**Background**
Our firm sells spraying machines through farm dealers to contractors and growers' co-operatives. They treat small, wet or steep fields where a tractor can't go, and charging batteries in the field slows them down. We want a petrol-electric crop-spraying multicopter that two people can carry, unfold, fill and fly. We expect to sell 150 a year.

We have machining, sheet-metal, tube, welding, printing and assembly shops. Outside suppliers cast, forge, mould, extrude and laminate, make rubber parts and circuit boards, and stock engines, motors and electronics.

**Goals**
- Carry 20 L of spray and put it out within 8 minutes.
- Generate 7 kW at 51.8 V on board, with fuel for 30 minutes of work.
- If the engine stops, stay under power for at least one minute fully loaded, so that the pilot can land.
- If one rotor stops, keep enough lift to come down loaded.
- Fold by hand, without tools, to fit a pickup bay 1,300 mm long, 1,000 mm wide and 600 mm high.
- Have a stop control on the aircraft that cuts all power without the radio link.

**Constraints**
- Dry mass is at most 40 kg, for a two-person lift.
- With the rotors turning, everything stays inside a 3 m circle, the size of our customers' landing mats.
- The spray tank is filled from above and takes the 100 mm lid and basket used on our other sprayers.
- It must stand a loaded landing at 3 g.
- It works outdoors in dust, rain and drifting pesticide or fertiliser, and is hosed down daily.
- It stands on rough ground, and is folded and unfolded there.

The designer's answer:

**What 20 L means for the rotors**

I budget 34 kg dry, 20 kg of spray and 2.7 kg of fuel: 57 kg at take-off, or 93 N per rotor with six. With 830 mm propellers the ideal hover power is 6 × 93^1.5 / √(2 × 1.2 × 0.541) = 4.7 kW. At 61% overall efficiency that is 7.7 kW, or about 150 A.

The load cases are:
- Flight: 170 N per rotor at its 60 A limit, and 190 N with a gust.
- Landing at 3 g: 57 × 9.81 × 3 / 4 = 420 N per leg.

**How many rotors, and how far out**

| Layout at the 3 m limit | Propeller | Verdict |
|---|---|---|
| Four, 892 mm out | 1,216 mm | Most efficient, but with one stopped only two opposite rotors balance, at 28 kg each |
| Six, 1,015 mm out | 970 mm | Folding arms would clear level ground by only about 2 mm, and strike rough ground |
| Six, 875 mm out | 830 mm | Chosen: 45 mm between discs |
| Eight, 1,101 mm out | 797 mm | Two more arms and pods, about 4.4 kg |

With one of six stopped and its opposite idling, four give 680 N against a weight of 559 N.

**A tank through the frame**

On the deck, 20 L over a 300 × 304 mm footprint would be about 224 mm high and reach 690 mm, over the bay's limit. Wholly below the frame, it would lose the 4.2 L in its neck and could not be filled from above. So the tank passes through the frame. Its roof is at 532 mm and the highest point of the aircraft, the fuel cap's vent, at 587 mm. Its centre lies 36 mm ahead of the rotors' centre, so emptying it shifts trim by only 20 × 9.81 × 0.036 = 7 N·m. The generator hangs at the tail; the radiator and battery balance it at the nose.

The frame is two 2.5 mm plates, 48 mm apart, with channels between them. Beside the tank the plates narrow to 22 mm. Three rotors at 170 N give 320 N·m there. Over 50.5 mm and two sides, that is 3.2 kN per strip, or 73 MPa past a screw hole, without counting the channels.

The arm roots need a 66 mm seat between the plates, and with that much, radial corner arms would run into the tank's opening. I turn them to 69° from the long axis, which makes room for the seat, and the motors still stand on a regular hexagon.

**Folding past the neighbour**

With upright fold pins, a folded corner arm would lay its motor on the nose or tail arm's hinge. Leaning the pin 41° sends the arm underneath. At its lowest the end cap clears the floor by about 94 mm. Legs 50 mm shorter would leave 44 mm, too little on rough ground; arms 140 mm longer would come 140 × sin 41° = 92 mm lower. After 128° the aircraft measures about 1,150 × 890 mm; the propeller hubs set the length and the latch hooks the width.

The lean also puts the pin on the low side, where thrust pulls, so lift presses the joint's faces together. The latch mainly carries the arm's weight, on the ground and in landings. At 190 N and 424 mm the joint sees 81 N·m, which puts about 2 kN on the 6 mm pin.

A folded arm pulls back with about 3 N·m. Three disc springs press the hinge's bushes with 1,770 N. That gives 5 N·m at a friction coefficient of 0.29, and 0.18 would still hold the arm. Whether wet or oily bushes keep that much grip has to be tested.

The 35 × 1.5 mm arm tube carries 190 × 336 / 1,268 = 50 MPa at the hinge's mouth.

**Rotor drive**

Each motor drives its propeller directly. Hover takes 25 A; at 85% motor efficiency and 3,400 rpm that is about 3 N·m, against 4 rated. At 60 A it is 5.5 N·m against a peak of 8. The lower of two 12 × 24 × 6 ball bearings carries the thrust. A blade pulls an estimated 4.1 kN at 4,600 rpm, which is 21 MPa across its eye.

**Two sources on one bus**

The generator gives 135 A. Full-load hover and auxiliaries take 153 A, so a 5.5 Ah battery supplies the rest until about 5 L has been sprayed, then recharges. Alone, it holds a loaded hover for 5.5 × 60 / 153 = 2.2 minutes.

**Materials and processes at 150 a year**

| Family | Material | Process | What it asks of the shape |
|---|---|---|---|
| Frame plates, cradle | 6061-T6 | Laser | Flat outlines |
| Rails, walls, cheeks, tank straps | 5052-H32 | Laser and brake; straps bent | Constant thickness, bend radii |
| Arm roots | A356 | Investment casting | 1° draft, straight core |
| Hinge halves, pod pieces | 6061-T6 | Milling | Pocket corners a cutter can reach |
| Latches, hubs | 7075-T6 | Milling | The same |
| Arm tubes | 7075-T6 | Sawn stock, then cut | Straight, holes and a slot |
| Skids | 6061-T6 tube | Bent soft, then aged | One 45 mm bend radius |
| Skid tees | PA12 | Printing | Split to fit round tubes |
| Both tanks | HDPE | Rotomoulding | Even wall, rounded corners |
| Canopy, cover | ASA | Vacuum forming | 3° draft |

Carbon tubes would save about 0.5 kg and carbon plates about 0.5 kg. The dry-mass limit is met without them, and aluminium sheet takes pressed-in nuts directly.

The engine, motors, propellers, speed controllers, pumps, radiator, battery and avionics are bought.

**Lines that must fold**

Each arm has one power-and-signal harness and one 6 mm spray hose inside it. They wind loosely round each other for four turns in the tube, and folding draws on that slack. All hose joints inside the frame sit at one manifold in the nose, beside two drain holes and away from the distribution board.

**Assembly and service**

1. Fit nuts, board, channels and roots to the bottom plate; close with the top plate and bolt through.
2. Add the skids, then plug in the leads through the hatch and the hoses through the hand hole.
3. Set the fuel tank on the deck and screw it on from below, before the engine blocks the driver. Hang the generator on its rubbers.
4. Raise the spray tank through the frame and strap it; add pumps, nose, avionics and covers.
5. Build the arms outward, blades last.

The strainer unscrews from below. On a full tank that would wet the hand with pesticide, and a clogged strainer holds the liquid back from the suction hose, so a drain cock beside it empties the tank first, through a loose 12 mm hose into a shallow tray. The suction hose leaves the strainer sideways, clear of the cock. Hose and strainer body lie below the tank's floor and still hold about 15 mL, so the strainer comes out over the tray, with gloves on. Nozzle tips come off by hand.

**Check against the brief**

| Target | Verdict |
|---|---|
| 20 L | Met as drawn: 20.4 L to the tank's roof, so there is little air space. A 1% scatter in shrinkage is worth 0.6 L, so the first moulded tanks must be measured and the mould enlarged if any falls short |
| Sprayed within 8 min | To be tested: six nozzles at about 0.57 L/min give 6 min |
| 7 kW at 51.8 V | To be tested: the set is rated for it, but it isn't shown that the radiator and three fans can cool it at that output in summer |
| 30 min of fuel | To be tested: 3.6 L at an estimated 6 L/h is 36 min |
| One minute without engine | Not met: 2.2 min by capacity, but the battery allows too little current to be sure of stopping a descent |
| One rotor stopped | Lift met, 680 N against 559 N; heading control to be tested |
| Folded bay | Met as drawn: about 1,150 × 890 × 587 mm, no tools. Room for the second button's boom is still to be shown |
| Stop without radio | Not met while the rotors turn: the button breaks the ignition and opens the battery's output, but it can't be reached safely then |
| 40 kg dry | Met as drawn: 34 kg by budget; the stronger battery and the second button's boom must fit in the 6 kg left |
| 3 m circle | Met: 2,580 mm |
| 100 mm lid, filled from above | Filling from above met, through a 100 mm bore; the ring's 114 × 3 mm thread and 104 mm basket seat must be compared with the other sprayers' lid and basket |
| 3 g landing | To be tested: 141 MPa at the leg's knee, about 75 MPa at the front tank strap's bend; sockets and tees are unproven. The knee's figure has four legs sharing evenly; one skid taking it all would see 282 MPa, over 6061-T6's yield of about 275 MPa, so a landing on one skid first must be tested too, and the skid tube's wall thickened if it bends |
| Dust, chemicals, hosing | To be tested |
| Rough ground | To be tested: a folding arm clears level ground by about 94 mm |

**Weak spots**
- The generator can't hold a full-load hover alone, and on battery alone 153 A of the allowed 165 A is already used. With 5% of lift to spare it may not stop its descent, so the battery must allow more current; how much has to be worked out, and it adds mass.
- The short arm tube with a 1.6 kg pod would resonate near 55 Hz, and hover turns at about 57 Hz. Root and hinge add about 2.6 times the tube's own bending, which brings it down to 55 / √3.6 = 29 Hz, below even an empty hover's 57 × √(34 / 57) = 44 Hz; stiffer arms would come up into that range. An arm that resonates in flight could crack, so an early test must show no resonance between 44 Hz and full speed's 77 Hz, or the arms must change.
- The distribution board's hatch lies under the fuel tank, which must come off first.
- The stop button is inside the ring of rotors. With rotors turning, the radio's stop is the one to use. If the link fails, none is in reach: a second button must sit on a folding boom between two arms, beyond the discs but inside the 3 m circle. The boom's length, fold and wiring have to be worked out.

**Not yet fit to fly loaded**

The stronger battery and the second button are not in the model that follows. They and the arms' vibration test hold up its release.

design.py (build123d, millimetres) builds the pieces and their assembly, and ends with product, the parts list, where each made piece names the folder of its shop programs. Its other words: bodies: what moves as one, the first standing still; joins: how the copies of a body hold; joints: a tree, each at 0 in the pose drawn; stops: copies that meet at the end of a range; loops: pins that close a linkage; springs: their two ends; cables: drawn only; order: each copy with the way it comes from, and how far; show: about six seconds of the product at work; carries: the load of its use; yearly: how many are made in a year; spec: the ratings, loads, sizes and flows of such a product; drives: what moves each axis; tools: tool points with their payload; balances: it walks, flies, swims or balances. Part 1 of 4:

FILE: design.py
"""Petrol-electric crop-spraying hexacopter, 20 litres. The engine is at +x, the radiator at -x."""
import math
from functools import cache

from build123d import *


# Layout
ROTOR_R, ARM_Z = 875, 390  # the six motors stand on a regular hexagon
CORNER_HEADING = 69  # the corner arms against the x axis
CENTRE_REACH, CORNER_REACH = 380, 424  # fold face to motor axis
TUBE_D, TUBE_WALL = 35, 1.5
CLEAR = {3: 3.4, 4: 4.5, 5: 5.5, 6: 6.6}  # ISO 273 clearance holes
PITCH = {3: 0.5, 4: 0.7, 5: 0.8, 6: 1}
CLINCH_HOLE = {3: 4.2, 4: 5.4, 5: 6.4, 6: 8.7}

# Frame: two plates, with channels and arm roots between them
FRAME_X, FRAME_Y, FRAME_H, LIP = 232, 152, 48, 6
PLATE_T = 2.5
FLOOR_Z, ROOF_Z = ARM_Z - FRAME_H / 2, ARM_Z + FRAME_H / 2
BELLY_Z, DECK_Z = FLOOR_Z - PLATE_T, ROOF_Z + PLATE_T
CHANNEL_T, CHANNEL_R, CHANNEL_FLANGE, CHANNEL_HOLE = 1.5, 1.5, 20, 11
RAIL_WEB, RAIL_FLANGE, RAIL_SCREWS = 180, 162, (-150, -45, 45, 150)
WALL_WEB, WALL_FLANGE, WALL_SCREWS = (23, 149), (38, 88), (50, 76)
TANK_GAP, WELL_R = 2, 8  # round the tank's neck
SEAL_X, SEAL_Y, SEAL_T, SEAL_SQUEEZE = -105, 132.5, 1.5, 0.3  # a rubber mat shuts that gap and seals the hatch
MOUNT_AT = [(x, y) for x in (136, 206) for y in (-48, 48)]  # engine mounts
FUEL_NUT_AT = [(x, s * y) for x, y in ((109, 120), (191, 66)) for s in (-1, 1)]  # a key reaches them past the engine
ACCESS_D = 12  # for the driver, under the fuel tank's screws
LUG_X, LUG_Y = (72, 92), 58  # the bus's terminals, plus and minus
GROMMET, WIDE_GROMMET = (10, 14), (20, 24)  # bore, hole
GROMMET_AT = dict(riser=(126, 99), plus=(LUG_X[0], 120), minus=(LUG_X[1], 120), engine=(109, 100), pumps=(119, -104))
WIDE_GROMMET_AT = dict(battery=(-192, -47), nose=(-192, 47))
MANIFOLD_X, MANIFOLD_SCREW = -111, 19.5  # all hose joints in the frame are here, ahead of the tank and away from the board
HAND_HOLE_X, HAND_HOLE = -140, (32, 84)  # in the deck, over the manifold's ports
DRAIN_AT, DRAIN_D = [(-128, -30), (-128, 30)], 8
TRAY_X, TRAY_Y, TRAY_T, TRAY_POST = (-204, -112), 140, 1.5, 10  # avionics tray
TRAY_AT = [(x, y) for x in (-192, -120) for y in (-48, 48)]
WINDOW_AT, WINDOW, WINDOW_RUBBER = [(-142, -76), (-142, 76)], (34, 20), 2  # cable ways in deck and tray
HATCH_X, HATCH_Y = (68, 146), 88  # under the fuel tank: every plug of the distribution board is reached through it
LID_X, LID_Y, LID_T, LID_AT = (64, 150), 101, 1.5, [(x, y) for x in (74, 140) for y in (-95, 95)]
SHELF_X, SHELF_Y, SHELF_SCREWS = (-163, -101), (134, 206), RAIL_SCREWS[:2]  # under the +y rail, for the coolant bottle and the antenna
BOTTLE_AT, BOTTLE, BOTTLE_OUTLET, ANTENNA_AT = (-136, 188), (46, 32, 45), (-136, 182), (-109, 164)
BOTTLE_SCREWS = [(BOTTLE_AT[0] + x, BOTTLE_AT[1] + 7) for x in (-13, 13)]

# Arm root: a hollow taper from the frame's box section to the tube's round
ROOT_W, ROOT_R, ROOT_WALL, ROOT_DRAFT = 44, 8, 2.5, 1
ROOT_BOX, SPIGOT_D, SPIGOT_BORE = 100, 35, 28
ROOT_BOLTS, ROOT_BOLT_Y, COLUMN_D, ROOT_SEAT = (10, 56), 25, 12, 66
LONG_ROOT, SHORT_ROOT = (338, 252), (305, 236)  # inner end to fold face, and to the end of the taper

# Folding joint: x along the arm from the fold face, the pin along z at +y, the latch at -y
FOLD_ROLL, FOLD_ANGLE = 41, 128  # the pin leans, so that a folded arm passes under its neighbour
SLEEVE_D, SLEEVE_BORE, WAY_D = 44, 35.3, 28  # root and tube are bonded in: the epoxy takes up their scatter
FORK_L, TONGUE_L, FORK_SEAT, TONGUE_SEAT = 52, 88, 10, 26
RING_D, RING_L, FLANGE_L, FLANGE_FILLET = 48, 11, 20, 3.2
LUG_W, LUG_OUT, LUG_FILLET, PINCH_Z, SLIT = 16, 31, 8.5, 25.5, 4.4
FORK_WINDOW, TONGUE_WINDOW, WINDOW_W = (21, 39), (31, 52), 15
PIN_D, PIN_Y, KNUCKLE_R, FORK_W, TONGUE_W, SIDE_PLAY = 6, 30.5, 8, 28, 12, 0.1
STOP_DEPTH = KNUCKLE_R / math.tan(math.radians(180 - FOLD_ANGLE) / 2)
BUSH_D, BUSH_FLANGE, PIN_PLAY, PIN_HEAD, PIN_THREAD = 8, (14, 1), 0.05, (11, 10), 10
BRAKE_Z = TONGUE_W / 2 + BUSH_FLANGE[1]  # the bushes' flanges brake the fold with 5 N m; a folded arm pulls back with 3
SLOT_FLOOR, SLOT_Z = 19.3, (-BRAKE_Z, BRAKE_Z + 2 * SIDE_PLAY)
HINGE_SPRING, HINGE_SPRINGS, HINGE_FITTED = (12.5, 6.2, 0.7), 3, 0.8  # DIN 2093 A12.5, 1 free; three nested give 1770 N
HINGE_STACK = HINGE_FITTED + (HINGE_SPRINGS - 1) * HINGE_SPRING[2]
CHEEK_W, CHEEK_OUT, CHEEK_FLOOR = 18, 32, 22.3
LATCH_T, LATCH_Y, LATCH_PIVOT, LATCH_CATCH, DOWEL_D = 8, 27, 12, -11, 4
LATCH_ANGLE, LATCH_TAIL, LATCH_BOSS, LATCH_BACK = 14, 38, 4.2, 7.5
DOWEL_HOLE, HOOK_PLAY, LATCH_SAG = 3.98, 0.1, 0.35
SPRING_X, SPRING_SEAT, SPRING_TOP, SPRING_HOLE = 25, 19.8, 30.5, 6.2
SPRING_D, SPRING_WIRE, SPRING_COILS, SPRING_FREE = 5.5, 0.7, 6, 13.5
SPOT_D, CLOCK_SEAT, CLOCK_HOLE = 8, 23.4, 4.2
LEAD_IN = 0.5
BLADE_STRAP = (41, 20)  # as wound round the tube for flight

# Motor pod: x outward from the motor's axis, z from the tube's axis
POD_W, POD_END, POD_CORNER = 52, 35, 4
SADDLE_X, SADDLE_Z, SADDLE_WAIST, SADDLE_DECK = -72, (3, 22), 42, 16
CLAMP_AT = [(x, y) for x in (-34, 27) for y in (-21.5, 21.5)]
CAP_X, CAP_Z, CAP_RIB, CAP_RIB_TOP = (-41, 34), (-25, -20), 18, -13
POD_CLOCK_X = -32  # a screw's tip in the tube keeps the motor upright
HOUSING_X, HOUSING_TOP, HOUSING_ROOF = (-58, 34), 40, 4
HOOD_X, HOOD_W, HOOD_TOP = (-77, -48), 40, 49
BAY_X, BAY_W, BAY_WIDE = (-69, 31), 34, 47  # the speed controller's room
CABLE_SLOT, CABLE_SLOT_W = (-69, -29), 17
PHASE_X, PHASE_BORE, PHASE_D = -27, 7, 9
NOZZLE_X, NOZZLE_HOLE, NOZZLE_FLANGE = 0, 13, 3  # the hose comes out through the hole with its clip
NOZZLE_SCREWS = [(NOZZLE_X, y) for y in (-14, 14)]  # they keep the jet square to the arm
END_CAP_AF, END_CAP_T, END_CAP_BARREL, END_CAP_SPIGOT, LAMP_D = 38, 13, 8, 10, 22
MOTOR_D, MOTOR_H, MOTOR_PCD, SEAT_PCD, SEAT_PILOT = 92, 36, 32, 22, 10
HUB_Z = HOUSING_TOP + MOTOR_H

# Propeller
PROP_D, BLADE_PIVOT, EYE_R, EYE_T = 830, 36, 14, 11
HUB_W, HUB_BOSS, HUB_T, HUB_PLATE_T, HUB_BLOCK = 28, 35, 8, 4, 21
PIVOT_THREAD, PIVOT_HOLE, PIVOT_D, EYE_HOLE = 6, 6.1, 10, 10.1  # each blade pulls 4.1 kN at full speed, 21 MPa across its eye
PIVOT_SEAT = 1  # the sleeve stands in a recess
BLADE_WASHER, BLADE_SHIM = 1, 0.5  # nylon under the eye, steel over it
DISC_SPRING, DISC_FITTED = (20, 10.2, 0.5), 0.8  # DIN 2093 C20, 1.15 free: 225 N on the shim
HUB_H = HUB_T + BLADE_WASHER + EYE_T + BLADE_SHIM + DISC_FITTED
BLADE_FOLD = math.degrees(math.atan2(HUB_W / 2, HUB_BLOCK - BLADE_PIVOT) - math.asin(EYE_R / math.hypot(HUB_W / 2, HUB_BLOCK - BLADE_PIVOT)))
BLADE = [  # radius, leading edge, trailing edge, thickness, pitch angle
    (52, 13, -13, 10, 0), (64, 15, -16, 9.5, 6), (80, 18, -21, 8.5, 13), (105, 24, -28, 7.5, 18), (135, 29, -34, 7, 18), (170, 32, -37, 7, 15),
    (210, 31, -35, 6, 13), (255, 28, -31, 5, 11), (305, 22, -26, 4, 9), (355, 16, -20, 3, 8), (392, 12, -14, 2.5, 7), (PROP_D / 2, 9, -10, 2, 7)]

# Landing gear
SKID_D, SKID_WALL, BRACE_WALL, SKID_BEND = 18, 2.5, 1.5, 45
SKID_X, SKID_Y, KNEE_Z, BRACE_Z = 256, 223, 312, 142
GROUND_Z = -50  # heights are drawn from a level 50 above the ground; once all is placed, it is raised to stand on 0
SOCKET_W, SOCKET_H, SOCKET_T, SOCKET_DEPTH, SOCKET_BOLT = 25, 30, 8, 26, 18
TEE_D, TEE_L, TEE_REACH, TEE_GAP, TEE_EAR, BRACE_START = 24, 34, 38, 1, 5, 12
TEE_SCREWS, TEE_BOSS, TEE_CLEAR, TEE_PILOT = [(22, -14), (22, 14)], 9, 3.9, 2.8

# Spray tank: a tapered core with a belly before and behind it. Sections are (half width, height)
TANK_X, TANK_WALL, TANK_R, TANK_BLEND = (-94, 56), 2.5, 10, 5
TANK_TOP, TANK_NECK_Y = 482, 128
CORE = [(30, 84), (112, 116), (142, 340), (TANK_NECK_Y, 362), (TANK_NECK_Y, TANK_TOP)]
BELLY_TOP = 348
FRONT_X, FRONT_BELLY = -200, [(36, 106), (102, 178), (102, BELLY_TOP)]
REAR_X, REAR_BELLY = 114, [(40, 106), (85, 146), (85, BELLY_TOP)]
NECK_D, NECK_PITCH, NECK_H, MOUTH_D = 42, 2, 14, 36  # the fuel tank's, M42 x 2
RING_BORE, RING_HOLE, RING_THREAD, RING_PITCH = 100, 108, 114, 3  # the spray tank's filler
OUTLET_X, TAP_X, LEVEL_X, FITTING_HOLE, FITTING_THREAD = -61, -20, 22, 26, 20  # M20 x 1.5
STRAP_T, STRAP_FLANGE, STRAP_HOLE = 3, 25, 17
FRONT_STRAP, REAR_STRAP = (-124, 25), (85, 30)  # middle, width
PAD = (24, 120, 22)  # foam between belly and frame
CAP_D, CAP_H, CAP_DEPTH, GASKET_T, GASKET_SQUEEZE = 52, 15, 12, 2, 0.3
COLLAR_D, COLLAR_T = 68, 3

# Top covers: side outlines are (x, height over the deck, corner radius)
COVER_X, COVER_H, COVER_R, COVER_WALL, COVER_DRAFT = (-101, 63), 88, 8, 1.6, 3
CANOPY_END, CANOPY_WALL, CANOPY_GAP, BULKHEAD_T = -101.5, COVER_WALL, 0.3, 2
COVER_GAP, COVER_PIN, COVER_OPEN = 2, (157, 3.5), 90 + COVER_DRAFT  # the cover swings up on its +y side for filling
LEAF_W, LEAF_T, MAGNET, FOOT_SWELL = 24, 1.5, (16, 5), 0.04  # the formed wall is a little thicker where the hinges lie
CANOPY = [(-235, -30, 0), (-231, 43, 22), (-160, 72, 200), (-40, 72, 22), (-36, -30, 0)]
CANOPY_SPINE = [(-226, 20, 0), (-222, 53, 18), (-160, 83, 170), (-50, 84, 12), (-46, 20, 0)]
CANOPY_CREST = [(-212, 40, 0), (-208, 59, 6), (-158, 86, 130), (-60, 89, 8), (-56, 40, 0)]
CANOPY_RIB = [(-218, 20, 0), (-214, 49, 8), (-160, 76, 150), (-60, 79, 8), (-56, 20, 0)]
CROWN = 900
FUEL_GAP, FUEL_WALL, FUEL_X, FUEL_TOP = 5, 2.5, 130, 100
FUEL = [(63, -30, 0), (65, 92, 14), (150, 94, 300), (214, 86, 24), (234, -30, 0)]
FUEL_CROWN = [(70, 50, 0), (76, FUEL_TOP, 12), (165, FUEL_TOP, 120), (204, 94, 20), (216, 50, 0)]
FUEL_RIB = [(73, 50, 0), (78, 97, 10), (150, 98, 250), (203, 91, 18), (213, 50, 0)]
BRACKET_W, BRACKET_FOOT, BRACKET_H, BRACKET_NUT = 16, 18, 22, 14
BRACKET_X, HINGE_X = RAIL_SCREWS[0], RAIL_SCREWS[1:3]
FUEL_OUT, FUEL_LOW, FUEL_FITTING_D = (60, 20), (100, 24), 14  # y and height of outlet and level switch in the tank's rear wall

# Nose: radiator and battery hang between two cheeks
CHEEK_T, CHEEK_Y, CHEEK_BEND, CHEEK_X, CHEEK_NOSE = 2, 89, 2, (-244, -208), -266
CHEEK_TOP_FLANGE, CHEEK_FOOT = 47, 24
RADIATOR_X, RADIATOR_Y, RADIATOR_Z, RADIATOR_SCREW = (-246, -222), 158, (143, 260), (-237, 74)
DRIVER_D = 8  # ways for the driver, in line with the cheeks' screws
FAN, FAN_T, FAN_HOLES, FAN_Z = 80, 25, 71.5, 196  # standard 80 mm fan frame
BATTERY_Z, BATTERY_SCREWS = (266, 344), [(-253, 290), (-218, 290)]

# Generator set
CRANK_Z, CYLINDER_X, ENGINE_TOP, EXHAUST_Y, EXHAUST_Z = 275, 170, 345.5, 71, 209
CRADLE_T, CRADLE_MARGIN, MOUNT_D, MOUNT_HOLE, MOUNT_SLEEVE = 4, 11, 20, 14, 9
ENGINE_SCREWS = [(CYLINDER_X + x, y) for x in (-16, 20) for y in (-20, 20)]
CRANKCASE_D, SHIELD_X, SHIELD_Y, SHIELD_Z, SHIELD_T = 74, CYLINDER_X - 25, 95, (178, 256), 1.5
SHIELD_SCREWS = [(s * EXHAUST_Y, 247) for s in (-1, 1)]
THROTTLE_Z, LINK_L, LEVER_R, LEVER_X, THROTTLE_ANGLE, LINK_T = 212, 40, 14, CYLINDER_X + 30, 75, 1.5
PUMP_Z, CONTROLLER_Z, STUD_SPAN = 232, 205, 64

# Distribution board
BOARD_X, BOARD_Y, BOARD_T, BOARD_CORNER, BOARD_POST = (64, 134), 85, 2, 3, 14
BOARD_AT = [(x, s * y) for x, y in ((70, 79), (111, 62)) for s in (-1, 1)]
BOARD_Z = BELLY_Z + BOARD_POST
TERMINAL, SIDE_PLUG_X, REAR_PLUG_Y = (13, 10), (100.5, 118), 57  # terminal: side, height
TERMINAL_PINS, TERMINAL_HOLE = [(2.54 * i, 2.54 * j) for i in range(-2, 3) for j in range(-2, 3)], 1.5
ARM_CAN_Y = (-16, 16, 32, 24, -32, -24)
HEADER_AT = dict(power=(82, -44), coolant=(95, -44), spray=(107.5, -50), fans=(82, 44), backup=(95, 44), pilot=(110, 42), engine=(110, 50))

ADD, CUT = Mode.ADD, Mode.SUBTRACT
sin = lambda a: math.sin(math.radians(a))
cos = lambda a: math.cos(math.radians(a))
tan = lambda a: math.tan(math.radians(a))
circle = lambda d, n, first=0: [(d / 2 * cos(first + 360 * k / n), d / 2 * sin(first + 360 * k / n)) for k in range(n)]


def arm_frames():
    """Each arm's frame at its motor's axis, its reach from the fold, and its root. Arm 1 points along +x."""
    headings = (0, CORNER_HEADING, 180 - CORNER_HEADING, 180, 180 + CORNER_HEADING, -CORNER_HEADING)
    return [(Pos(x, y, ARM_Z) * Rot(0, 0, h), *((CORNER_REACH, SHORT_ROOT) if k % 3 else (CENTRE_REACH, LONG_ROOT)))
            for k, ((x, y), h) in enumerate(zip(circle(2 * ROTOR_R, 6), headings))]


def xyz(place, x=0, y=0, z=0):
    return tuple((place * Pos(x, y, z)).position)


def way(place, x, y, z):
    return tuple(Vector(xyz(place, x, y, z)) - place.position)


ARMS = arm_frames()
ROOTS = [pod * Pos(-reach - root[0], 0, 0) for pod, reach, root in ARMS]
COLUMN_AT = [(x, y) for x in ROOT_BOLTS for y in (-ROOT_BOLT_Y, ROOT_BOLT_Y)]
ROOT_BOLT_AT = [xyz(root, *at)[:2] for root in ROOTS for at in COLUMN_AT]
LEG_X, LEG_Y, _ = xyz(ROOTS[1], sum(ROOT_BOLTS) / 2, ROOT_BOLT_Y)  # each leg stands between two of a corner root's bolts
LEG_TOP = BELLY_Z - SOCKET_H + SOCKET_DEPTH
LEG = Vector(SKID_X - LEG_X, SKID_Y - LEG_Y, GROUND_Z + SKID_D / 2 - KNEE_Z).normalized()
TEE_AT = Vector(LEG_X, LEG_Y, KNEE_Z) + LEG * ((BRACE_Z - KNEE_Z) / LEG.Z)
TEE_SKEW = math.degrees(math.asin(LEG.X))
CHANNEL_SCREW_AT = [(x, s * (FRAME_Y - CHANNEL_HOLE)) for x in RAIL_SCREWS for s in (-1, 1)] + [
    (e * (FRAME_X - CHANNEL_HOLE), s * y) for e in (-1, 1) for s in (-1, 1) for y in WALL_SCREWS]
STRAP_AT = [(x, s * (belly[1][0] + STRAP_HOLE)) for (x, _), belly in ((FRONT_STRAP, FRONT_BELLY), (REAR_STRAP, REAR_BELLY)) for s in (-1, 1)]
MANIFOLD_AT = [(MANIFOLD_X, s * MANIFOLD_SCREW) for s in (-1, 1)]
RADIATOR_AT = [(RADIATOR_SCREW[0], s * RADIATOR_SCREW[1]) for s in (-1, 1)]


# Features that many pieces share. Each works on the part that is being built.
def block(x0, x1, y0, y1, z0, z1, mode=ADD, r=0):
    """A box between these faces, its upright edges rounded by r."""
    with BuildSketch(Plane.XY.offset(min(z0, z1))) as plan:
        with Locations(((x0 + x1) / 2, (y0 + y1) / 2)):
            RectangleRounded(abs(x1 - x0), abs(y1 - y0), r) if r else Rectangle(abs(x1 - x0), abs(y1 - y0))
    extrude(plan.sketch, abs(z1 - z0), mode=mode)


def rounds(axis, d, start, end, *at, mode=ADD):
    """Cylinders along an axis from start to end; at: their other two coordinates, in the order x, y, z."""
    plane = {"x": Plane.YZ, "y": Plane.XZ, "z": Plane.XY}[axis]
    start, end = sorted((-start, -end) if axis == "y" else (start, end))
    with BuildSketch(plane.offset(start)) as plan:
        with Locations(*(at or [(0, 0)])):
            Circle(d / 2)
    extrude(plan.sketch, end - start, mode=mode)


def holes(axis, d, start, end, *at):
    rounds(axis, d, start, end, *at, mode=CUT)


def turned(outline, place=Location(), mode=ADD):
    """A body of revolution about the z axis of place, from (radius, z) corners."""
    with BuildSketch(Plane(place * Rot(90, 0, 0))) as half:
        Polygon(*counterclockwise(outline), align=None)
    revolve(half.sketch, Axis(place.position, way(place, 0, 0, 1)), mode=mode)


def counterclockwise(corners):
    area = sum(a[0] * b[1] - b[0] * a[1] for a, b in zip(corners, corners[1:] + corners[:1]))
    return corners if area > 0 else corners[::-1]


def outline(corners, inset=0):
    """A face from corners (u, v, radius), its sides moved inward by inset."""
    corners, moved = counterclockwise(list(corners)), []
    for before, here, after in zip(corners[-1:] + corners[:-1], corners, corners[1:] + corners[:1]):
        a, b = (Vector(*here[:2]) - Vector(*before[:2])).normalized(), (Vector(*after[:2]) - Vector(*here[:2])).normalized()
        spot = Vector(*here[:2]) + Vector(-a.Y - b.Y, a.X + b.X) * (inset / (1 + a.dot(b)))
        moved.append((spot, here[2] and here[2] - math.copysign(1, a.cross(b).Z) * inset))
    with BuildSketch() as face:
        Polygon(*[spot for spot, _ in moved], align=None)
        for spot, r in moved:
            if r > 0:
                fillet(face.vertices().sort_by_distance(spot)[0], r)
    return face.sketch


def bent_strip(path, t):
    """The section of a bent sheet. path: (u, v, inside radius) along the face that has the metal on its left."""
    near, far = [], []
    for k, (u, v, r) in enumerate(path):
        here = Vector(u, v)
        a = (here - Vector(*path[k - 1][:2]) if k else Vector(*path[1][:2]) - here).normalized()
        b = (Vector(*path[k + 1][:2]) - here).normalized() if k + 1 < len(path) else a
        spot, left = here + Vector(-a.Y - b.Y, a.X + b.X) * (t / (1 + a.dot(b))), a.cross(b).Z > 0
        near.append((u, v, r and r + t * left))
        far.append((spot.X, spot.Y, r and r + t * (not left)))
    return outline(near + far[::-1])


def blend(sketch, radius, keep):
    """Rounds those corners of the sketch being built for which keep(u, v) holds."""
    fillet([v for v in sketch.vertices() if keep(v.X, v.Y)], radius)


# Frame
def plate_plan(nose):
    with BuildSketch() as plan:
        with Locations(((FRAME_X - nose) / 2, 0)):
            RectangleRounded(FRAME_X + nose, 2 * FRAME_Y, 3)
        with Locations((sum(TANK_X) / 2, 0)):
            RectangleRounded(TANK_X[1] - TANK_X[0] + 2 * TANK_GAP, 2 * (TANK_NECK_Y + TANK_GAP), WELL_R, mode=CUT)
        with Locations(*ROOT_BOLT_AT):
            Circle(CLEAR[5] / 2, mode=CUT)
        with Locations(*CHANNEL_SCREW_AT):
            Circle(CLEAR[4] / 2, mode=CUT)
    return plan.sketch


def make_bottom_plate():
    with BuildPart() as part:
        extrude(plate_plan(FRAME_X + LIP), PLATE_T)
        for d, at in ((CLINCH_HOLE[6], MOUNT_AT), (ACCESS_D, FUEL_NUT_AT), (GROMMET[1], GROMMET_AT.values()), (WIDE_GROMMET[1], WIDE_GROMMET_AT.values()),
                      (CLINCH_HOLE[5], STRAP_AT), (CLINCH_HOLE[3], BOARD_AT), (DRAIN_D, DRAIN_AT), (DRIVER_D, RADIATOR_AT)):
            holes("z", d, 0, PLATE_T, *at)
    return part.part


def make_top_plate():
    with BuildPart() as part:
        extrude(plate_plan(FRAME_X), PLATE_T)
        for d, at in ((CLEAR[5], FUEL_NUT_AT), (CLEAR[4], MANIFOLD_AT), (CLINCH_HOLE[3], TRAY_AT + LID_AT)):
            holes("z", d, 0, PLATE_T, *at)
        block(*HATCH_X, -HATCH_Y, HATCH_Y, 0, PLATE_T, CUT, r=3)
        with BuildSketch():
            with Locations(*WINDOW_AT):
                SlotOverall(*WINDOW)
            with Locations((HAND_HOLE_X, 0)):
                RectangleRounded(*HAND_HOLE, 8)
        extrude(amount=PLATE_T, mode=CUT)
    return part.part


def make_hatch_lid():
    with BuildPart() as part:
        block(*LID_X, -LID_Y, LID_Y, 0, LID_T, r=5)
        holes("z", CLEAR[3], 0, LID_T, *LID_AT)
    return part.part


def make_deck_seal():  # its inner edge hugs the tank's neck
    grip = SEAL_SQUEEZE
    with BuildPart() as part:
        block(SEAL_X, LID_X[0], -SEAL_Y, SEAL_Y, 0, SEAL_T, r=WELL_R)
        block(TANK_X[1], LID_X[1], -LID_Y, LID_Y, 0, SEAL_T, r=5)
        block(TANK_X[0] + grip, TANK_X[1] - grip, grip - TANK_NECK_Y, TANK_NECK_Y - grip, 0, SEAL_T, CUT, r=TANK_R - 2)
        block(*HATCH_X, -HATCH_Y, HATCH_Y, 0, SEAL_T, CUT, r=3)
        holes("z", CLEAR[3], 0, SEAL_T, *LID_AT)
    return part.part


def make_bottle_shelf():
    (x0, x1), (y0, y1), (first, last) = SHELF_X, SHELF_Y, SHELF_SCREWS
    with BuildPart() as part:
        extrude(outline([(first - 7, y0, 3), (last + 8, y0, 3), (last + 8, FRAME_Y, 3), (x1, FRAME_Y, 3), (x1, y1, 8), (x0, y1, 8), (x0, FRAME_Y + 3, 3), (first - 7, FRAME_Y - 3, 3)]), PLATE_T)
        for d, at in ((CLEAR[4], [(x, FRAME_Y - CHANNEL_HOLE) for x in SHELF_SCREWS] + BOTTLE_SCREWS), (10, [BOTTLE_OUTLET]), (CLEAR[6], [ANTENNA_AT])):
            holes("z", d, 0, PLATE_T, *at)
    return part.part


CHANNEL = [(CHANNEL_FLANGE, FRAME_H / 2, 0), (0, FRAME_H / 2, CHANNEL_R), (0, -FRAME_H / 2, CHANNEL_R), (CHANNEL_FLANGE, -FRAME_H / 2, 0)]
WEB_H = FRAME_H - 2 * (CHANNEL_T + CHANNEL_R) - 2  # of the web where it runs on past the flanges


def channel(web, flange, screws):
    """Along x, its web's outer face at y = 0 and its flanges toward +y."""
    with BuildPart() as part:
        extrude(Plane.YZ.offset(flange[0]) * bent_strip(CHANNEL, CHANNEL_T), flange[1] - flange[0], dir=(1, 0, 0))
        block(*web, 0, CHANNEL_T, -WEB_H / 2, WEB_H / 2)
        holes("z", CLINCH_HOLE[4], -FRAME_H, FRAME_H, *[(x, CHANNEL_HOLE) for x in screws])
    return part.part


def make_side_rail():
    return channel((-RAIL_WEB, RAIL_WEB), (-RAIL_FLANGE, RAIL_FLANGE), RAIL_SCREWS)


def make_end_wall():
    return channel(WALL_WEB, WALL_FLANGE, WALL_SCREWS)


def make_avionics_tray():
    with BuildPart() as part:
        block(*TRAY_X, -TRAY_Y, TRAY_Y, 0, TRAY_T, r=14)
        holes("z", CLEAR[3], 0, TRAY_T, *TRAY_AT)
        with BuildSketch():
            with Locations(*WINDOW_AT):
                SlotOverall(*WINDOW)
        extrude(amount=TRAY_T, mode=CUT)
    return part.part


def make_engine_cradle():
    (x0, y0), (x1, y1), m = MOUNT_AT[0], MOUNT_AT[-1], CRADLE_MARGIN
    with BuildPart() as part:
        block(x0 - m, x1 + m, y0 - m, y1 + m, 0, CRADLE_T, r=m)
        holes("z", CLEAR[6], 0, CRADLE_T, *ENGINE_SCREWS)
        holes("z", MOUNT_HOLE, 0, CRADLE_T, *MOUNT_AT)
        holes("z", 26, 0, CRADLE_T, (sum(x for x, _ in ENGINE_SCREWS) / 4, 0))
    return part.part


def make_heat_shield():
    """Between the exhausts and the spray tank; x and y are the frame's y and z."""
    with BuildPart() as part:
        block(-SHIELD_Y, SHIELD_Y, *SHIELD_Z, 0, SHIELD_T, r=8)
        holes("z", CRANKCASE_D + 4, 0, SHIELD_T, (0, CRANK_Z))
        holes("z", CLEAR[4], 0, SHIELD_T, *SHIELD_SCREWS)
    return part.part


def root_section(x, w, h, r):
    """A box section with draft from its middle; a circle in as many arcs if r is 0."""
    if r:
        side = w / 2 - (h / 2 - r) * tan(ROOT_DRAFT)
        quarter = [(w / 2, 0), ((w / 2 + side) / 2, (h / 2 - r) / 2), (side, h / 2 - r), (side - r + r * cos(45), h / 2 - r + r * sin(45)), (side - r, h / 2), (0, h / 2)]
    else:
        quarter = [(w / 2 * cos(a), w / 2 * sin(a)) for a in (0, 4, 8, 45, 82, 90)]
    half = quarter + [(-y, z) for y, z in quarter[-2:0:-1]]
    spots = [Vector(x, y, z) for y, z in half + [(-y, -z) for y, z in half] + half[:1]]
    straight = lambda k: r and k % 10 not in (2, 6)
    return Face(Wire([Edge.make_line(spots[k], spots[k + 2]) if straight(k) else Edge.make_three_point_arc(*spots[k:k + 3]) for k in range(0, 20, 2)]))


def root_outside(root):
    with BuildPart() as part:
        with BuildSketch() as seat:  # between the plates, with a column for each bolt
            Rectangle(ROOT_SEAT, ROOT_W, align=(Align.MIN, Align.CENTER))
            with Locations(*[(x, 0) for x in ROOT_BOLTS]):
                SlotCenterToCenter(2 * ROOT_BOLT_Y, COLUMN_D, rotation=90)
            blend(seat, 2, lambda u, v: 0 < u < ROOT_SEAT - 1 and abs(v) < ROOT_W / 2 + 1)
        extrude(amount=FRAME_H / 2, both=True)
        extrude(root_section(ROOT_SEAT, ROOT_W, FRAME_H, ROOT_R), ROOT_BOX - ROOT_SEAT, dir=(1, 0, 0))
        loft([root_section(ROOT_BOX, ROOT_W, FRAME_H, ROOT_R), root_section(root[1], SPIGOT_D, SPIGOT_D, 0)], ruled=True)
        rounds("x", SPIGOT_D, root[1], root[0] - FORK_SEAT)
    return part.part


def root_inside(root, past=0):
    """The room that the wax die's long core forms; it runs on by past at both ends."""
    wide = [root_section(x, ROOT_W - 2 * ROOT_WALL, FRAME_H - 2 * ROOT_WALL, ROOT_R - ROOT_WALL) for x in (-past, ROOT_BOX)]
    narrow = [root_section(x, SPIGOT_BORE, SPIGOT_BORE, 0) for x in (root[1], root[0] - FORK_SEAT + past)]
    with BuildPart() as part:
        loft(wide + narrow, ruled=True)
    return part.part


CLOCK_WAY = (0, -cos(FOLD_ROLL), sin(FOLD_ROLL))  # where the clocking screws stand, seen from the arm's axis


def clocking_hole(x):
    with Locations(Plane((x, 0, 0), z_dir=CLOCK_WAY)):
        Cylinder(CLOCK_HOLE / 2, TUBE_D, align=(Align.CENTER, Align.CENTER, Align.MIN), mode=CUT)


def arm_root(root):
    with BuildPart() as part:
        add(root_outside(root))
        add(root_inside(root, 1), mode=CUT)
        holes("z", CLEAR[5], -FRAME_H, FRAME_H, *COLUMN_AT)
        clocking_hole(root[0] - FORK_L + RING_L / 2)
    return part.part


def make_long_arm_root():
    return arm_root(LONG_ROOT)


def make_short_arm_root():
    return arm_root(SHORT_ROOT)


def arm_tube(reach):
    """From the hinge's seat to the pod's end; x = 0 at the motor's axis."""
    with BuildPart() as part:
        rounds("x", TUBE_D, TONGUE_SEAT - reach, POD_END)
        holes("x", TUBE_D - 2 * TUBE_WALL, -reach, POD_END)
        extrude(cable_slot(), TUBE_D, mode=CUT)
        holes("z", NOZZLE_HOLE, -TUBE_D, 0, (NOZZLE_X, 0))
        holes("z", CLOCK_HOLE, -TUBE_D, 0, (POD_CLOCK_X, 0))
        clocking_hole(TONGUE_L - RING_L / 2 - reach)
    return part.part


def cable_slot():
    with BuildSketch() as slot:
        with Locations((sum(CABLE_SLOT) / 2, 0)):
            SlotOverall(CABLE_SLOT[1] - CABLE_SLOT[0], CABLE_SLOT_W)
    return slot.sketch


def make_short_arm_tube():
    return arm_tube(CENTRE_REACH)


def make_long_arm_tube():
    return arm_tube(CORNER_REACH)


# Folding joint
def sleeve_section(d, radius, *ears):
    """A circle in the yz plane with ears (width, height, align), blended into it."""
    with BuildSketch(Plane.YZ) as section:
        Circle(d / 2)
        for width, height, align in ears:
            Rectangle(width, height, align=align)
        blend(section, radius, lambda u, v: abs(math.hypot(u, v) - d / 2) < 0.01 and min(abs(u), abs(v)) > 1)
    return section.sketch


def flange_section(knuckle_w):
    return sleeve_section(SLEEVE_D, FLANGE_FILLET, (PIN_Y + KNUCKLE_R, knuckle_w, (Align.MIN, Align.CENTER)), (CHEEK_OUT, CHEEK_W, (Align.MAX, Align.CENTER)))


def ring_section():
    return sleeve_section(RING_D, LUG_FILLET, (LUG_W, LUG_OUT, (Align.CENTER, Align.MAX)))


def hinge_half(side, length, seat, window, knuckle_w):
    """A windowed sleeve with a pinch ring, latch cheeks and a knuckle; side is -1 inboard of the fold, 1 outboard."""
    along, ring_x = (side, 0, 0), side * (length - RING_L / 2)
    with BuildPart() as part:
        rounds("x", SLEEVE_D, 0, side * length)
        extrude(flange_section(knuckle_w), FLANGE_L, dir=along)
        rounds("z", 2 * KNUCKLE_R, -knuckle_w / 2, knuckle_w / 2, (0, PIN_Y))
        extrude(Pos(side * (length - RING_L)) * ring_section(), RING_L, dir=along)
        bore, way_r = SLEEVE_BORE / 2, WAY_D / 2
        turned([(0, 0), (way_r + LEAD_IN, 0), (way_r, LEAD_IN), (way_r, seat), (bore, seat), (bore, length - LEAD_IN), (bore + LEAD_IN, length), (0, length)], Rot(0, side * 90, 0), CUT)
        for plane in (Plane.XY, Plane.XZ):
            with BuildSketch(plane):
                with Locations((side * sum(window) / 2, 0)):
                    SlotOverall(window[1] - window[0], WINDOW_W)
            extrude(amount=SLEEVE_D / 2 + 1, both=True, mode=CUT)
        block(side * (window[1] - 3), side * length, -SLIT / 2, SLIT / 2, -LUG_OUT, 0, CUT)
        holes("y", SPOT_D, -RING_D, -LUG_W / 2, (ring_x, -PINCH_Z))
        holes("y", CLEAR[4], -RING_D, 0, (ring_x, -PINCH_Z))
        holes("y", 4, 0, RING_D, (ring_x, -PINCH_Z))
        holes("y", SPOT_D, -RING_D, -CLOCK_SEAT, (ring_x, 0))
        holes("y", 4, -RING_D, 0, (ring_x, 0))
        block(0, side * FLANGE_L, -CHEEK_OUT, -CHEEK_FLOOR, -LATCH_T / 2 - SIDE_PLAY, LATCH_T / 2 + SIDE_PLAY, CUT)
        holes("z", DOWEL_HOLE, -CHEEK_W, CHEEK_W, (LATCH_PIVOT if side > 0 else LATCH_CATCH, -LATCH_Y))
    return part.part


def make_hinge_fork():
    with BuildPart() as part:
        add(hinge_half(-1, FORK_L, FORK_SEAT, FORK_WINDOW, FORK_W))
        with BuildSketch(Plane.YZ.offset(-STOP_DEPTH)):  # the slot's floor is the folded stop
            with Locations((SLOT_FLOOR, SLOT_Z[0])):
                RectangleRounded(FORK_W, SLOT_Z[1] - SLOT_Z[0], FLANGE_FILLET, align=(Align.MIN, Align.MIN))
        extrude(amount=STOP_DEPTH + KNUCKLE_R, mode=CUT)
        holes("z", PIN_D, -FORK_W, 0, (0, PIN_Y))
        holes("z", PIN_HEAD[0], 0, FORK_W, (0, PIN_Y))
    return part.part


def make_hinge_tongue():
    with BuildPart() as part:
        add(hinge_half(1, TONGUE_L, TONGUE_SEAT, TONGUE_WINDOW, TONGUE_W))
        holes("z", BUSH_D, -FORK_W, FORK_W, (0, PIN_Y))
        holes("y", SPRING_HOLE, -SLEEVE_D, -SPRING_SEAT, (SPRING_X, 0))
    return part.part


BUSH_L, BUSH_PRESS, BUSH_CHAMFER = TONGUE_W / 2 - 0.2, 0.04, 0.3


def make_hinge_bush():
    """z = 0 under its flange. One goes into each side of the tongue, and the fork's cheeks shut them in."""
    r, out, flange, t, c = PIN_D / 2, (BUSH_D + BUSH_PRESS) / 2, BUSH_FLANGE[0] / 2, BUSH_FLANGE[1], BUSH_CHAMFER
    with BuildPart() as part:
        turned([(r, -t), (flange - c, -t), (flange, c - t), (flange, 0), (out, 0), (out, BUSH_L - c), (out - c, BUSH_L), (r, BUSH_L)])
    return part.part


PIN_L, PIN_SLOT, PIN_RELIEF, LATCH_PLAY = BRAKE_Z + FORK_W / 2 + 1.5, (1.6, 1.8), (3.9, 1.6), 0.05


def make_hinge_pin():
    """z = 0 under the head, which slides in the fork's upper cheek and bears on the bush; the M5 end takes springs, washer and locknut."""
    r, head, tip, neck, thread_end = (PIN_D - PIN_PLAY) / 2, (PIN_HEAD[0] - PIN_PLAY) / 2, -PIN_L - PIN_THREAD, PIN_RELIEF[0] / 2, -PIN_L - PIN_RELIEF[1]
    with BuildPart() as part:
        turned([(0, tip), (2, tip), (2.5, tip + 0.5), (2.5, thread_end), (neck, thread_end), (neck, -PIN_L), (r - 0.3, -PIN_L), (r, 0.3 - PIN_L), (r, 0), (head - 0.3, 0), (head, 0.3),
                (head, PIN_HEAD[1]), (0, PIN_HEAD[1])])
        block(-head, head, -PIN_SLOT[0] / 2, PIN_SLOT[0] / 2, PIN_HEAD[1] - PIN_SLOT[1], PIN_HEAD[1], CUT)
    return part.part


def make_latch():
    """About its pivot. The hook's face is square to the pull, so that no load lifts it.
    While the arm is folded, the nose rests on the tongue and keeps the ramp in line with the dowel, so that the arm snaps shut."""
    catch, r, tip = LATCH_CATCH - LATCH_PIVOT, DOWEL_D / 2, 3
    face, nose = catch - r - HOOK_PLAY, (LEAD_IN - LATCH_PIVOT, LATCH_Y - CHEEK_FLOOR - LATCH_SAG)
    rest = LATCH_Y - SLEEVE_D / 2  # pressed, the tail's heel lies on the sleeve
    heel = (LATCH_TAIL * cos(LATCH_ANGLE) + rest * sin(LATCH_ANGLE), rest * cos(LATCH_ANGLE) - LATCH_TAIL * sin(LATCH_ANGLE))
    with BuildPart() as part:
        with BuildSketch():
            add(outline([(catch - 12, -LATCH_BACK + 1, 1), (0, -LATCH_BACK, 0), (heel[0], -LATCH_BACK - 0.5, 1), (*heel, 0), (0.5, LATCH_BOSS, 4), (*nose, 0.5),
                         (catch + r + 1, 0, 0), (catch + r + 1, -r, 1.6), (face, -r, 1.6), (face, tip, 0.5), (face - 1.5, tip, 0.5), (catch - 12, -3.5, 1)]))
            Circle((DOWEL_D + LATCH_PLAY) / 2, mode=CUT)
        extrude(amount=LATCH_T / 2, both=True)
        holes("y", SPRING_HOLE, LATCH_Y - SPRING_TOP, LATCH_Y, (SPRING_X - LATCH_PIVOT, 0))
    return part.part


def make_latch_spring():
    with BuildPart() as part:
        rounds("z", SPRING_D, 0, SPRING_TOP - SPRING_SEAT)
        holes("z", SPRING_D - 2 * SPRING_WIRE, 0, SPRING_TOP)
    return part.part


# Motor pod
def make_pod_saddle():
    with BuildPart() as part:
        block(SADDLE_X, POD_END, -POD_W / 2, POD_W / 2, *SADDLE_Z, r=POD_CORNER)
        near, far = CLAMP_AT[0][0], CLAMP_AT[-1][0]
        for side in (-1, 1):
            for x0, x1 in ((SADDLE_X - 10, near - 6), (near + 6, far - 6)):
                block(x0, x1, side * SADDLE_WAIST / 2, side * POD_W, SADDLE_Z[0], SADDLE_DECK, CUT, r=4.5)
        holes("x", TUBE_D, SADDLE_X, POD_END)
        extrude(cable_slot(), TUBE_D, mode=CUT)
        holes("z", CLEAR[4], 0, TUBE_D, *CLAMP_AT)
    return part.part


def make_pod_clamp():
    with BuildPart() as part:
        block(*CAP_X, -POD_W / 2, POD_W / 2, CAP_Z[0], CAP_RIB_TOP, r=POD_CORNER)
        block(CAP_X[0] + CAP_RIB, CAP_X[1] - CAP_RIB, -POD_W, POD_W, CAP_Z[1], 0, CUT)
        holes("x", TUBE_D, *CAP_X)
        holes("z", CLEAR[4], CAP_Z[0], 0, *CLAMP_AT)
        holes("z", NOZZLE_HOLE, CAP_Z[0], 0, (NOZZLE_X, 0))
        holes("z", 4, CAP_Z[0], 0, (POD_CLOCK_X, 0), *NOZZLE_SCREWS)
    return part.part


CLAMP_DRILL = 14


def make_pod_housing():
    """The speed controller lies in its bay; the motor stands on its roof."""
    low, roof = SADDLE_Z[1], HOUSING_TOP - HOUSING_ROOF
    near, far = CLAMP_AT[0][0], CLAMP_AT[-1][0]
    with BuildPart() as part:
        half = [(HOUSING_X[1], POD_W / 2, POD_CORNER), (HOUSING_X[0], POD_W / 2, 2), (HOUSING_X[0], HOOD_W / 2, FLANGE_FILLET), (HOOD_X[0], HOOD_W / 2, POD_CORNER)]
        extrude(Plane.XY.offset(low) * outline(half + [(x, -y, r) for x, y, r in half[::-1]]), HOUSING_TOP - low, dir=(0, 0, 1))
        block(*HOOD_X, -HOOD_W / 2, HOOD_W / 2, low, HOOD_TOP, r=POD_CORNER)
        block(*BAY_X, -BAY_W / 2, BAY_W / 2, low, roof, CUT, r=4.5)
        block(near + 5, far - 5, -BAY_WIDE / 2, BAY_WIDE / 2, low, roof, CUT, r=4.5)
        block(BAY_X[0], HOOD_X[1] - 3, -BAY_W / 2, BAY_W / 2, low, HOOD_TOP - 3, CUT, r=4.5)
        holes("z", 4, low, low + CLAMP_DRILL, *CLAMP_AT)
        holes("z", CLEAR[4], roof, HOUSING_TOP, *circle(MOTOR_PCD, 4, 45))
        holes("z", PHASE_D, roof, HOUSING_TOP, (PHASE_X, 0))
    return part.part


SPIGOT_FIT = TUBE_D - 2 * TUBE_WALL - 0.2


def make_end_cap():
    """z = 0 on the tube's end; it carries the navigation lamp."""
    spigot = SPIGOT_FIT / 2
    with BuildPart() as part:
        with BuildSketch(Plane.XY.offset(END_CAP_BARREL)) as plan:
            RegularPolygon(END_CAP_AF / 2, 6, major_radius=False)
            fillet(plan.vertices(), END_CAP_BARREL)
        extrude(amount=END_CAP_T - END_CAP_BARREL)
        rounds("z", TUBE_D, 0, END_CAP_BARREL)
        turned([(0, 0), (spigot, 0), (spigot, LEAD_IN - END_CAP_SPIGOT), (spigot - LEAD_IN, -END_CAP_SPIGOT), (0, -END_CAP_SPIGOT)])
        holes("z", LAMP_D, -END_CAP_SPIGOT, END_CAP_T)
    return part.part


# Propeller hub
def hub_plan():
    with BuildSketch() as plan:
        SlotCenterToCenter(2 * BLADE_PIVOT, HUB_W)
        Circle(HUB_BOSS / 2)
        blend(plan, 6, lambda u, v: 1 < abs(u) < HUB_BOSS / 2)
        Circle(SEAT_PILOT / 2, mode=CUT)
        with Locations(*circle(SEAT_PCD, 4, 45)):
            Circle(CLEAR[4] / 2, mode=CUT)
    return plan.sketch


def make_hub():
    with BuildPart() as part:
        extrude(hub_plan(), HUB_H)
        for side in (-1, 1):  # the middle block's corners stop the folding blades
            block(side * HUB_BLOCK, side * 2 * BLADE_PIVOT, -HUB_W, HUB_W, HUB_T, HUB_H, CUT)
        holes("z", PIVOT_THREAD, 0, HUB_T, *circle(2 * BLADE_PIVOT, 2))
        holes("z", EYE_HOLE, HUB_T - PIVOT_SEAT, HUB_T, *circle(2 * BLADE_PIVOT, 2))
    return part.part


def make_hub_plate():
    with BuildPart() as part:
        extrude(hub_plan(), HUB_PLATE_T)
        holes("z", PIVOT_HOLE, 0, HUB_PLATE_T, *circle(2 * BLADE_PIVOT, 2))
    return part.part


PIVOT_L = HUB_H - HUB_T + PIVOT_SEAT


def make_pivot_sleeve():  # the blade turns on it, and the pivot screw clamps through it
    with BuildPart() as part:
        rounds("z", PIVOT_D, 0, PIVOT_L)
        chamfer(part.faces().sort_by(Axis.Z)[-1].edges(), LEAD_IN)
        holes("z", PIVOT_HOLE, 0, PIVOT_L)
    return part.part


# Landing gear
SKID_PATH = [(LEG_X, LEG_Y, LEG_TOP), (LEG_X, LEG_Y, KNEE_Z), (SKID_X, SKID_Y, GROUND_Z + SKID_D / 2), (-SKID_X, SKID_Y, GROUND_Z + SKID_D / 2), (-LEG_X, LEG_Y, KNEE_Z), (-LEG_X, LEG_Y, LEG_TOP)]
LEG_BOLTS = [((e * LEG_X, LEG_Y, BELLY_Z - SOCKET_BOLT), (e * sin(CORNER_HEADING), -cos(CORNER_HEADING), 0)) for e in (1, -1)]


def make_skid():
    with BuildPart() as part:
        with BuildLine() as path:
            FilletPolyline(*SKID_PATH, radius=SKID_BEND)
        with BuildSketch(Plane(SKID_PATH[0])):
            Circle(SKID_D / 2)
            Circle(SKID_D / 2 - SKID_WALL, mode=CUT)
        sweep(path=path.wire())
        with Locations(*[Plane(at, z_dir=along) for at, along in LEG_BOLTS]):
            Cylinder(CLEAR[4] / 2, 2 * SKID_D, mode=CUT)
    return part.part


BRACE_HALF = TEE_AT.X - BRACE_START


def make_skid_brace():
    with BuildPart() as part:
        rounds("x", SKID_D, -BRACE_HALF, BRACE_HALF)
        holes("x", SKID_D - 2 * BRACE_WALL, -BRACE_HALF, BRACE_HALF)
    return part.part


SOCKET_SPAN, SOCKET_BORE = ROOT_BOLTS[1] - ROOT_BOLTS[0], SKID_D + 0.2


def make_leg_socket():
    """z = 0 on the frame, +z toward the leg."""
    with BuildPart() as part:
        with BuildSketch():
            SlotCenterToCenter(SOCKET_SPAN, SOCKET_W)
        extrude(amount=SOCKET_T)
        block(-SOCKET_W / 2, SOCKET_W / 2, -SOCKET_W / 2, SOCKET_W / 2, 0, SOCKET_H, r=8)
        r = SOCKET_BORE / 2
        turned([(0, SOCKET_H - SOCKET_DEPTH), (r, SOCKET_H - SOCKET_DEPTH), (r, SOCKET_H - LEAD_IN), (r + LEAD_IN, SOCKET_H), (0, SOCKET_H)], mode=CUT)
        holes("z", 5, 0, SOCKET_T, *circle(SOCKET_SPAN, 2))
        holes("y", CLEAR[4], -SOCKET_W, SOCKET_W, (0, SOCKET_BOLT))
    return part.part


def tee_half(hand, ear, hole):
    """Half of the clamp between leg and brace: the brace along +x, the leg near y."""
    leg = Rot(0, 0, hand * TEE_SKEW) * Rot(90, 0, 0)
    with BuildPart() as part:
        with Locations(leg):
            Cylinder(TEE_D / 2, TEE_L)
        rounds("x", TEE_D - 1, 0, TEE_REACH)
        with BuildSketch():
            with Locations((TEE_SCREWS[0][0], 0)):
                SlotCenterToCenter(TEE_SCREWS[1][1] - TEE_SCREWS[0][1], 9, rotation=90)
        extrude(amount=ear)
        block(0, TEE_SCREWS[0][0], TEE_SCREWS[0][1] + 1, TEE_SCREWS[1][1] - 1, 0, TEE_EAR)
        split(bisect_by=Plane.XY.offset(TEE_GAP / 2))
        with Locations(leg):
            Cylinder(SKID_D / 2, 2 * TEE_L, mode=CUT)
        holes("x", SKID_D, BRACE_START, TEE_REACH)
        holes("z", 7.5, ear, TEE_D, *TEE_SCREWS)
        holes("z", hole, 0, ear, *TEE_SCREWS)
    return part.part


def make_left_tee_half():
    return tee_half(1, TEE_EAR, TEE_CLEAR)


def make_right_tee_half():
    return tee_half(-1, TEE_BOSS, TEE_PILOT)


# Spray tank
def tank_section(half, r):
    return [(y, z, r) for y, z in half] + [(-y, z, r) for y, z in half[::-1]]

@cache
def spray_tank_body(inset=0):
    """The tank as a solid, inset from its outer skin."""
    with BuildPart() as part:
        extrude(Plane.YZ.offset(TANK_X[0] + inset) * outline(tank_section(CORE, TANK_R + 2), inset), TANK_X[1] - TANK_X[0] - 2 * inset, dir=(1, 0, 0))
        ends = part.faces().filter_by(Axis.X)
        fillet([e for f in ends for e in f.edges()], TANK_R - 2 - inset)
        for side, end, wall, belly in ((-1, FRONT_X, TANK_X[0], FRONT_BELLY), (1, REAR_X, TANK_X[1], REAR_BELLY)):
            extrude(Plane.YZ.offset(wall - side * inset) * outline(tank_section(belly, TANK_R + 2), inset), abs(end - wall), dir=(side, 0, 0))
            face_at = lambda x: part.faces().filter_by(Axis.X).filter_by_position(Axis.X, x - 0.01, x + 0.01)[0]
            fillet(face_at(end - side * inset).edges(), TANK_R - inset)
            fillet(face_at(wall - side * inset).inner_wires()[0].edges(), TANK_BLEND + inset)
    return part.part


def make_spray_tank():
    with BuildPart() as part:
        add(spray_tank_body())
        add(spray_tank_body(TANK_WALL), mode=CUT)
        holes("z", RING_HOLE, TANK_TOP - 10, TANK_TOP, (sum(TANK_X) / 2, 0))
        holes("z", FITTING_HOLE, CORE[0][1] - 1, CORE[0][1] + 10, (OUTLET_X, 0), (TAP_X, 0), (LEVEL_X, 0))
    return part.part


def strap_path(belly):
    """Along the strap's outer face, from flange to flange."""
    (low_y, low_z), (y, z), _ = belly
    slope = math.atan2(z - low_z, y - low_y)
    half = [(low_y + STRAP_T * math.tan(slope / 2), low_z - STRAP_T, TANK_R + 2), (y + STRAP_T, z - STRAP_T * math.tan(math.pi / 4 - slope / 2), TANK_R + 2),
            (y + STRAP_T, BELLY_Z - STRAP_T, STRAP_T), (y + STRAP_FLANGE, BELLY_Z - STRAP_T, 0)]
    return [(-y, z, r) for y, z, r in half[::-1]] + half


STRAP_STUD_Y = 22
STRAP_STUDS = {-1: (PUMP_Z - STUD_SPAN / 2, PUMP_Z + STUD_SPAN / 2), 1: (CONTROLLER_Z - STUD_SPAN / 2, CONTROLLER_Z + STUD_SPAN / 2)}


def strap(belly, width, side_studs):
    with BuildPart() as part:
        extrude(Plane.YZ * bent_strip(strap_path(belly), STRAP_T), width / 2, both=True)
        holes("z", CLEAR[5], BELLY_Z - STRAP_T, BELLY_Z, *[(0, s * (belly[1][0] + STRAP_HOLE)) for s in (-1, 1)])
        holes("z", 4, belly[0][1] - STRAP_T, belly[0][1], (0, -STRAP_STUD_Y), (0, STRAP_STUD_Y))
        for side, heights in side_studs.items():
            holes("y", 4, 0, side * FRAME_Y, *[(0, z) for z in heights])
    return part.part


def make_front_strap():
    return strap(FRONT_BELLY, FRONT_STRAP[1], {})


def make_rear_strap():
    return strap(REAR_BELLY, REAR_STRAP[1], STRAP_STUDS)


def make_tank_pad():
    with BuildPart() as part:
        block(-PAD[0] / 2, PAD[0] / 2, -PAD[1] / 2, PAD[1] / 2, 0, PAD[2], r=3)
    return part.part


CAP_RELIEF, CAP_EDGE, VENT_D = 3, 2, 5
NECK_BORE, NECK_RELIEF, NECK_SPIGOT, NECK_LAND = 32, (39.2, 3), 3, 1.5  # the narrow land seals at a hand's torque


def make_filler_cap():
    """z = 0 at its mouth."""
    r, bore = CAP_D / 2, NECK_D / 2
    with BuildPart() as part:
        turned([(bore, 0), (r, 0), (r, CAP_H), (VENT_D / 2, CAP_H), (VENT_D / 2, CAP_DEPTH), (bore + 0.3, CAP_DEPTH), (bore + 0.3, CAP_DEPTH - CAP_RELIEF), (bore, CAP_DEPTH - CAP_RELIEF)])
        fillet(part.edges().filter_by(GeomType.CIRCLE).group_by(Axis.Z)[-1].sort_by(SortBy.RADIUS)[-1], CAP_EDGE)
    return part.part


def make_cap_gasket():
    with BuildPart() as part:
        rounds("z", NECK_D + 0.4, 0, GASKET_T)
        holes("z", NECK_BORE, 0, GASKET_T)
    return part.part


def make_filler_neck():
    """Spin-welded into the fuel tank; z = 0 on the tank."""
    bore, spigot, flange, r, relief = NECK_BORE / 2, MOUTH_D / 2, COLLAR_D / 2, NECK_D / 2, NECK_RELIEF[0] / 2
    with BuildPart() as part:
        turned([(bore, -NECK_SPIGOT), (spigot, -NECK_SPIGOT), (spigot, 0), (flange, 0), (flange, COLLAR_T), (relief, COLLAR_T), (relief, COLLAR_T + NECK_RELIEF[1]),
                (r, COLLAR_T + NECK_RELIEF[1]), (r, NECK_H - 2), (r - 1, NECK_H - 1), (bore + NECK_LAND + 1, NECK_H - 1), (bore + NECK_LAND, NECK_H), (bore, NECK_H)])
    return part.part


# Canopy, cover and fuel tank
def hump(side, left, right, lean, edge, inset, crown=CROWN):
    """A crowned body with the given side outline, between two leaning flanks. left, right: two points (x, y) of each flank, at the outline's foot."""
    foot = max(side[0][1], 0)
    with BuildPart() as part:
        section = Plane.XZ * outline(side, inset)
        axis = Axis((0, 0, -crown), (1, 0, 0))
        revolve(section.rotate(axis, -14), axis, 28)
        flanks = []
        for (a, b), hand in ((left, 1), (right, -1)):
            run = (Vector(*b) - Vector(*a)).normalized()
            outward = Vector(-run.Y * hand * cos(lean), run.X * hand * cos(lean), sin(lean))
            flanks.append(Plane(Vector(*a, foot) - outward * inset, z_dir=outward))
            split(bisect_by=flanks[-1], keep=Keep.BOTTOM)
        on = lambda plane, e: all(abs(plane.to_local_coords(e @ t).Z) < 1e-3 for t in (0, 0.5, 1))
        fillet([e for plane in flanks for e in part.edges() if on(plane, e) and max((e @ t).Z for t in (0, 1)) > side[0][1] + inset + 1], edge - inset)
    return part.part


def pair(a, b):
    """Flanks that mirror each other."""
    return (a, b), ((a[0], -a[1]), (b[0], -b[1]))


def ribs(side, outer, inner, lean, edge, inset):
    (outer_left, outer_right), (inner_left, inner_right) = pair(*outer), pair(*inner)
    return [hump(side, outer_left, inner_left, lean, edge, inset), hump(side, inner_right, outer_right, lean, edge, inset)]


@cache
def canopy_body(inset=0):
    with BuildPart() as part:
        add(hump(CANOPY, *pair((-FRAME_X, FRAME_Y), (0, FRAME_Y)), COVER_DRAFT, 20, inset))
        add(hump(CANOPY_SPINE, *pair((-222, 66), (CANOPY_END, 94)), 20, 7, inset))
        add(hump(CANOPY_CREST, *pair((-208, 22), (CANOPY_END, 64)), 30, 5, inset))
        add(ribs(CANOPY_RIB, ((-214, 112), (CANOPY_END, 141)), ((-214, 79), (CANOPY_END, 88)), 20, 5, inset))
    return part.part


def wall_holes(*at):
    """Through the side walls and square to them; at: (x, side)."""
    with Locations(*[bracket_place(x, side) * Pos(0, 0, -DECK_Z) * NUT_PLACE for x, side in at]):
        Cylinder(CLEAR[4] / 2, 12, mode=CUT)


def bracket_place(x, side):
    return Pos(x, 0, DECK_Z) * Rot(0, 0, 90 - 90 * side)


BRACKET_Y = FRAME_Y - COVER_WALL / cos(COVER_DRAFT)  # the covers' inner face at the deck
NUT_PLACE = Pos(0, BRACKET_Y - BRACKET_NUT * tan(COVER_DRAFT), BRACKET_NUT) * Rot(COVER_DRAFT - 90, 0, 0)  # on the bracket's outer face, z outward
BRACKET = [(BRACKET_Y - BRACKET_FOOT, 0, 0), (BRACKET_Y, 0, CHANNEL_R), (BRACKET_Y - BRACKET_H * tan(COVER_DRAFT), BRACKET_H, 0)]
ANGLE = [(BRACKET[0][0], MAGNET[1], 0), (BRACKET_Y - MAGNET[1] * tan(COVER_DRAFT), MAGNET[1], CHANNEL_R), BRACKET[2]]
CANOPY_HOLES, COVER_HOLES = [(BRACKET_X, side) for side in (-1, 1)], [(x, 1) for x in HINGE_X]
BULKHEAD_PLANE = Plane.YZ.offset(CANOPY_END - BULKHEAD_T)


def make_canopy():
    with BuildPart() as part:
        add(canopy_body())
        add(canopy_body(CANOPY_WALL), mode=CUT)
        block(-2 * FRAME_X, CANOPY_END, -2 * FRAME_Y, 2 * FRAME_Y, CANOPY_GAP, 2 * COVER_H, Mode.INTERSECT)
        wall_holes(*CANOPY_HOLES)
    return part.part


def make_bulkhead():
    """Shuts and stiffens the canopy's cut end, and stands on the deck's seal; x and y are the frame's y and the height."""
    with BuildPart() as part:
        inside = section(canopy_body(CANOPY_WALL), BULKHEAD_PLANE, mode=Mode.PRIVATE)
        extrude(BULKHEAD_PLANE.to_local_coords(inside), BULKHEAD_T, dir=(0, 0, 1))
        block(-2 * FRAME_Y, 2 * FRAME_Y, -COVER_H, SEAL_T - SEAL_SQUEEZE, 0, BULKHEAD_T, CUT)
    return part.part
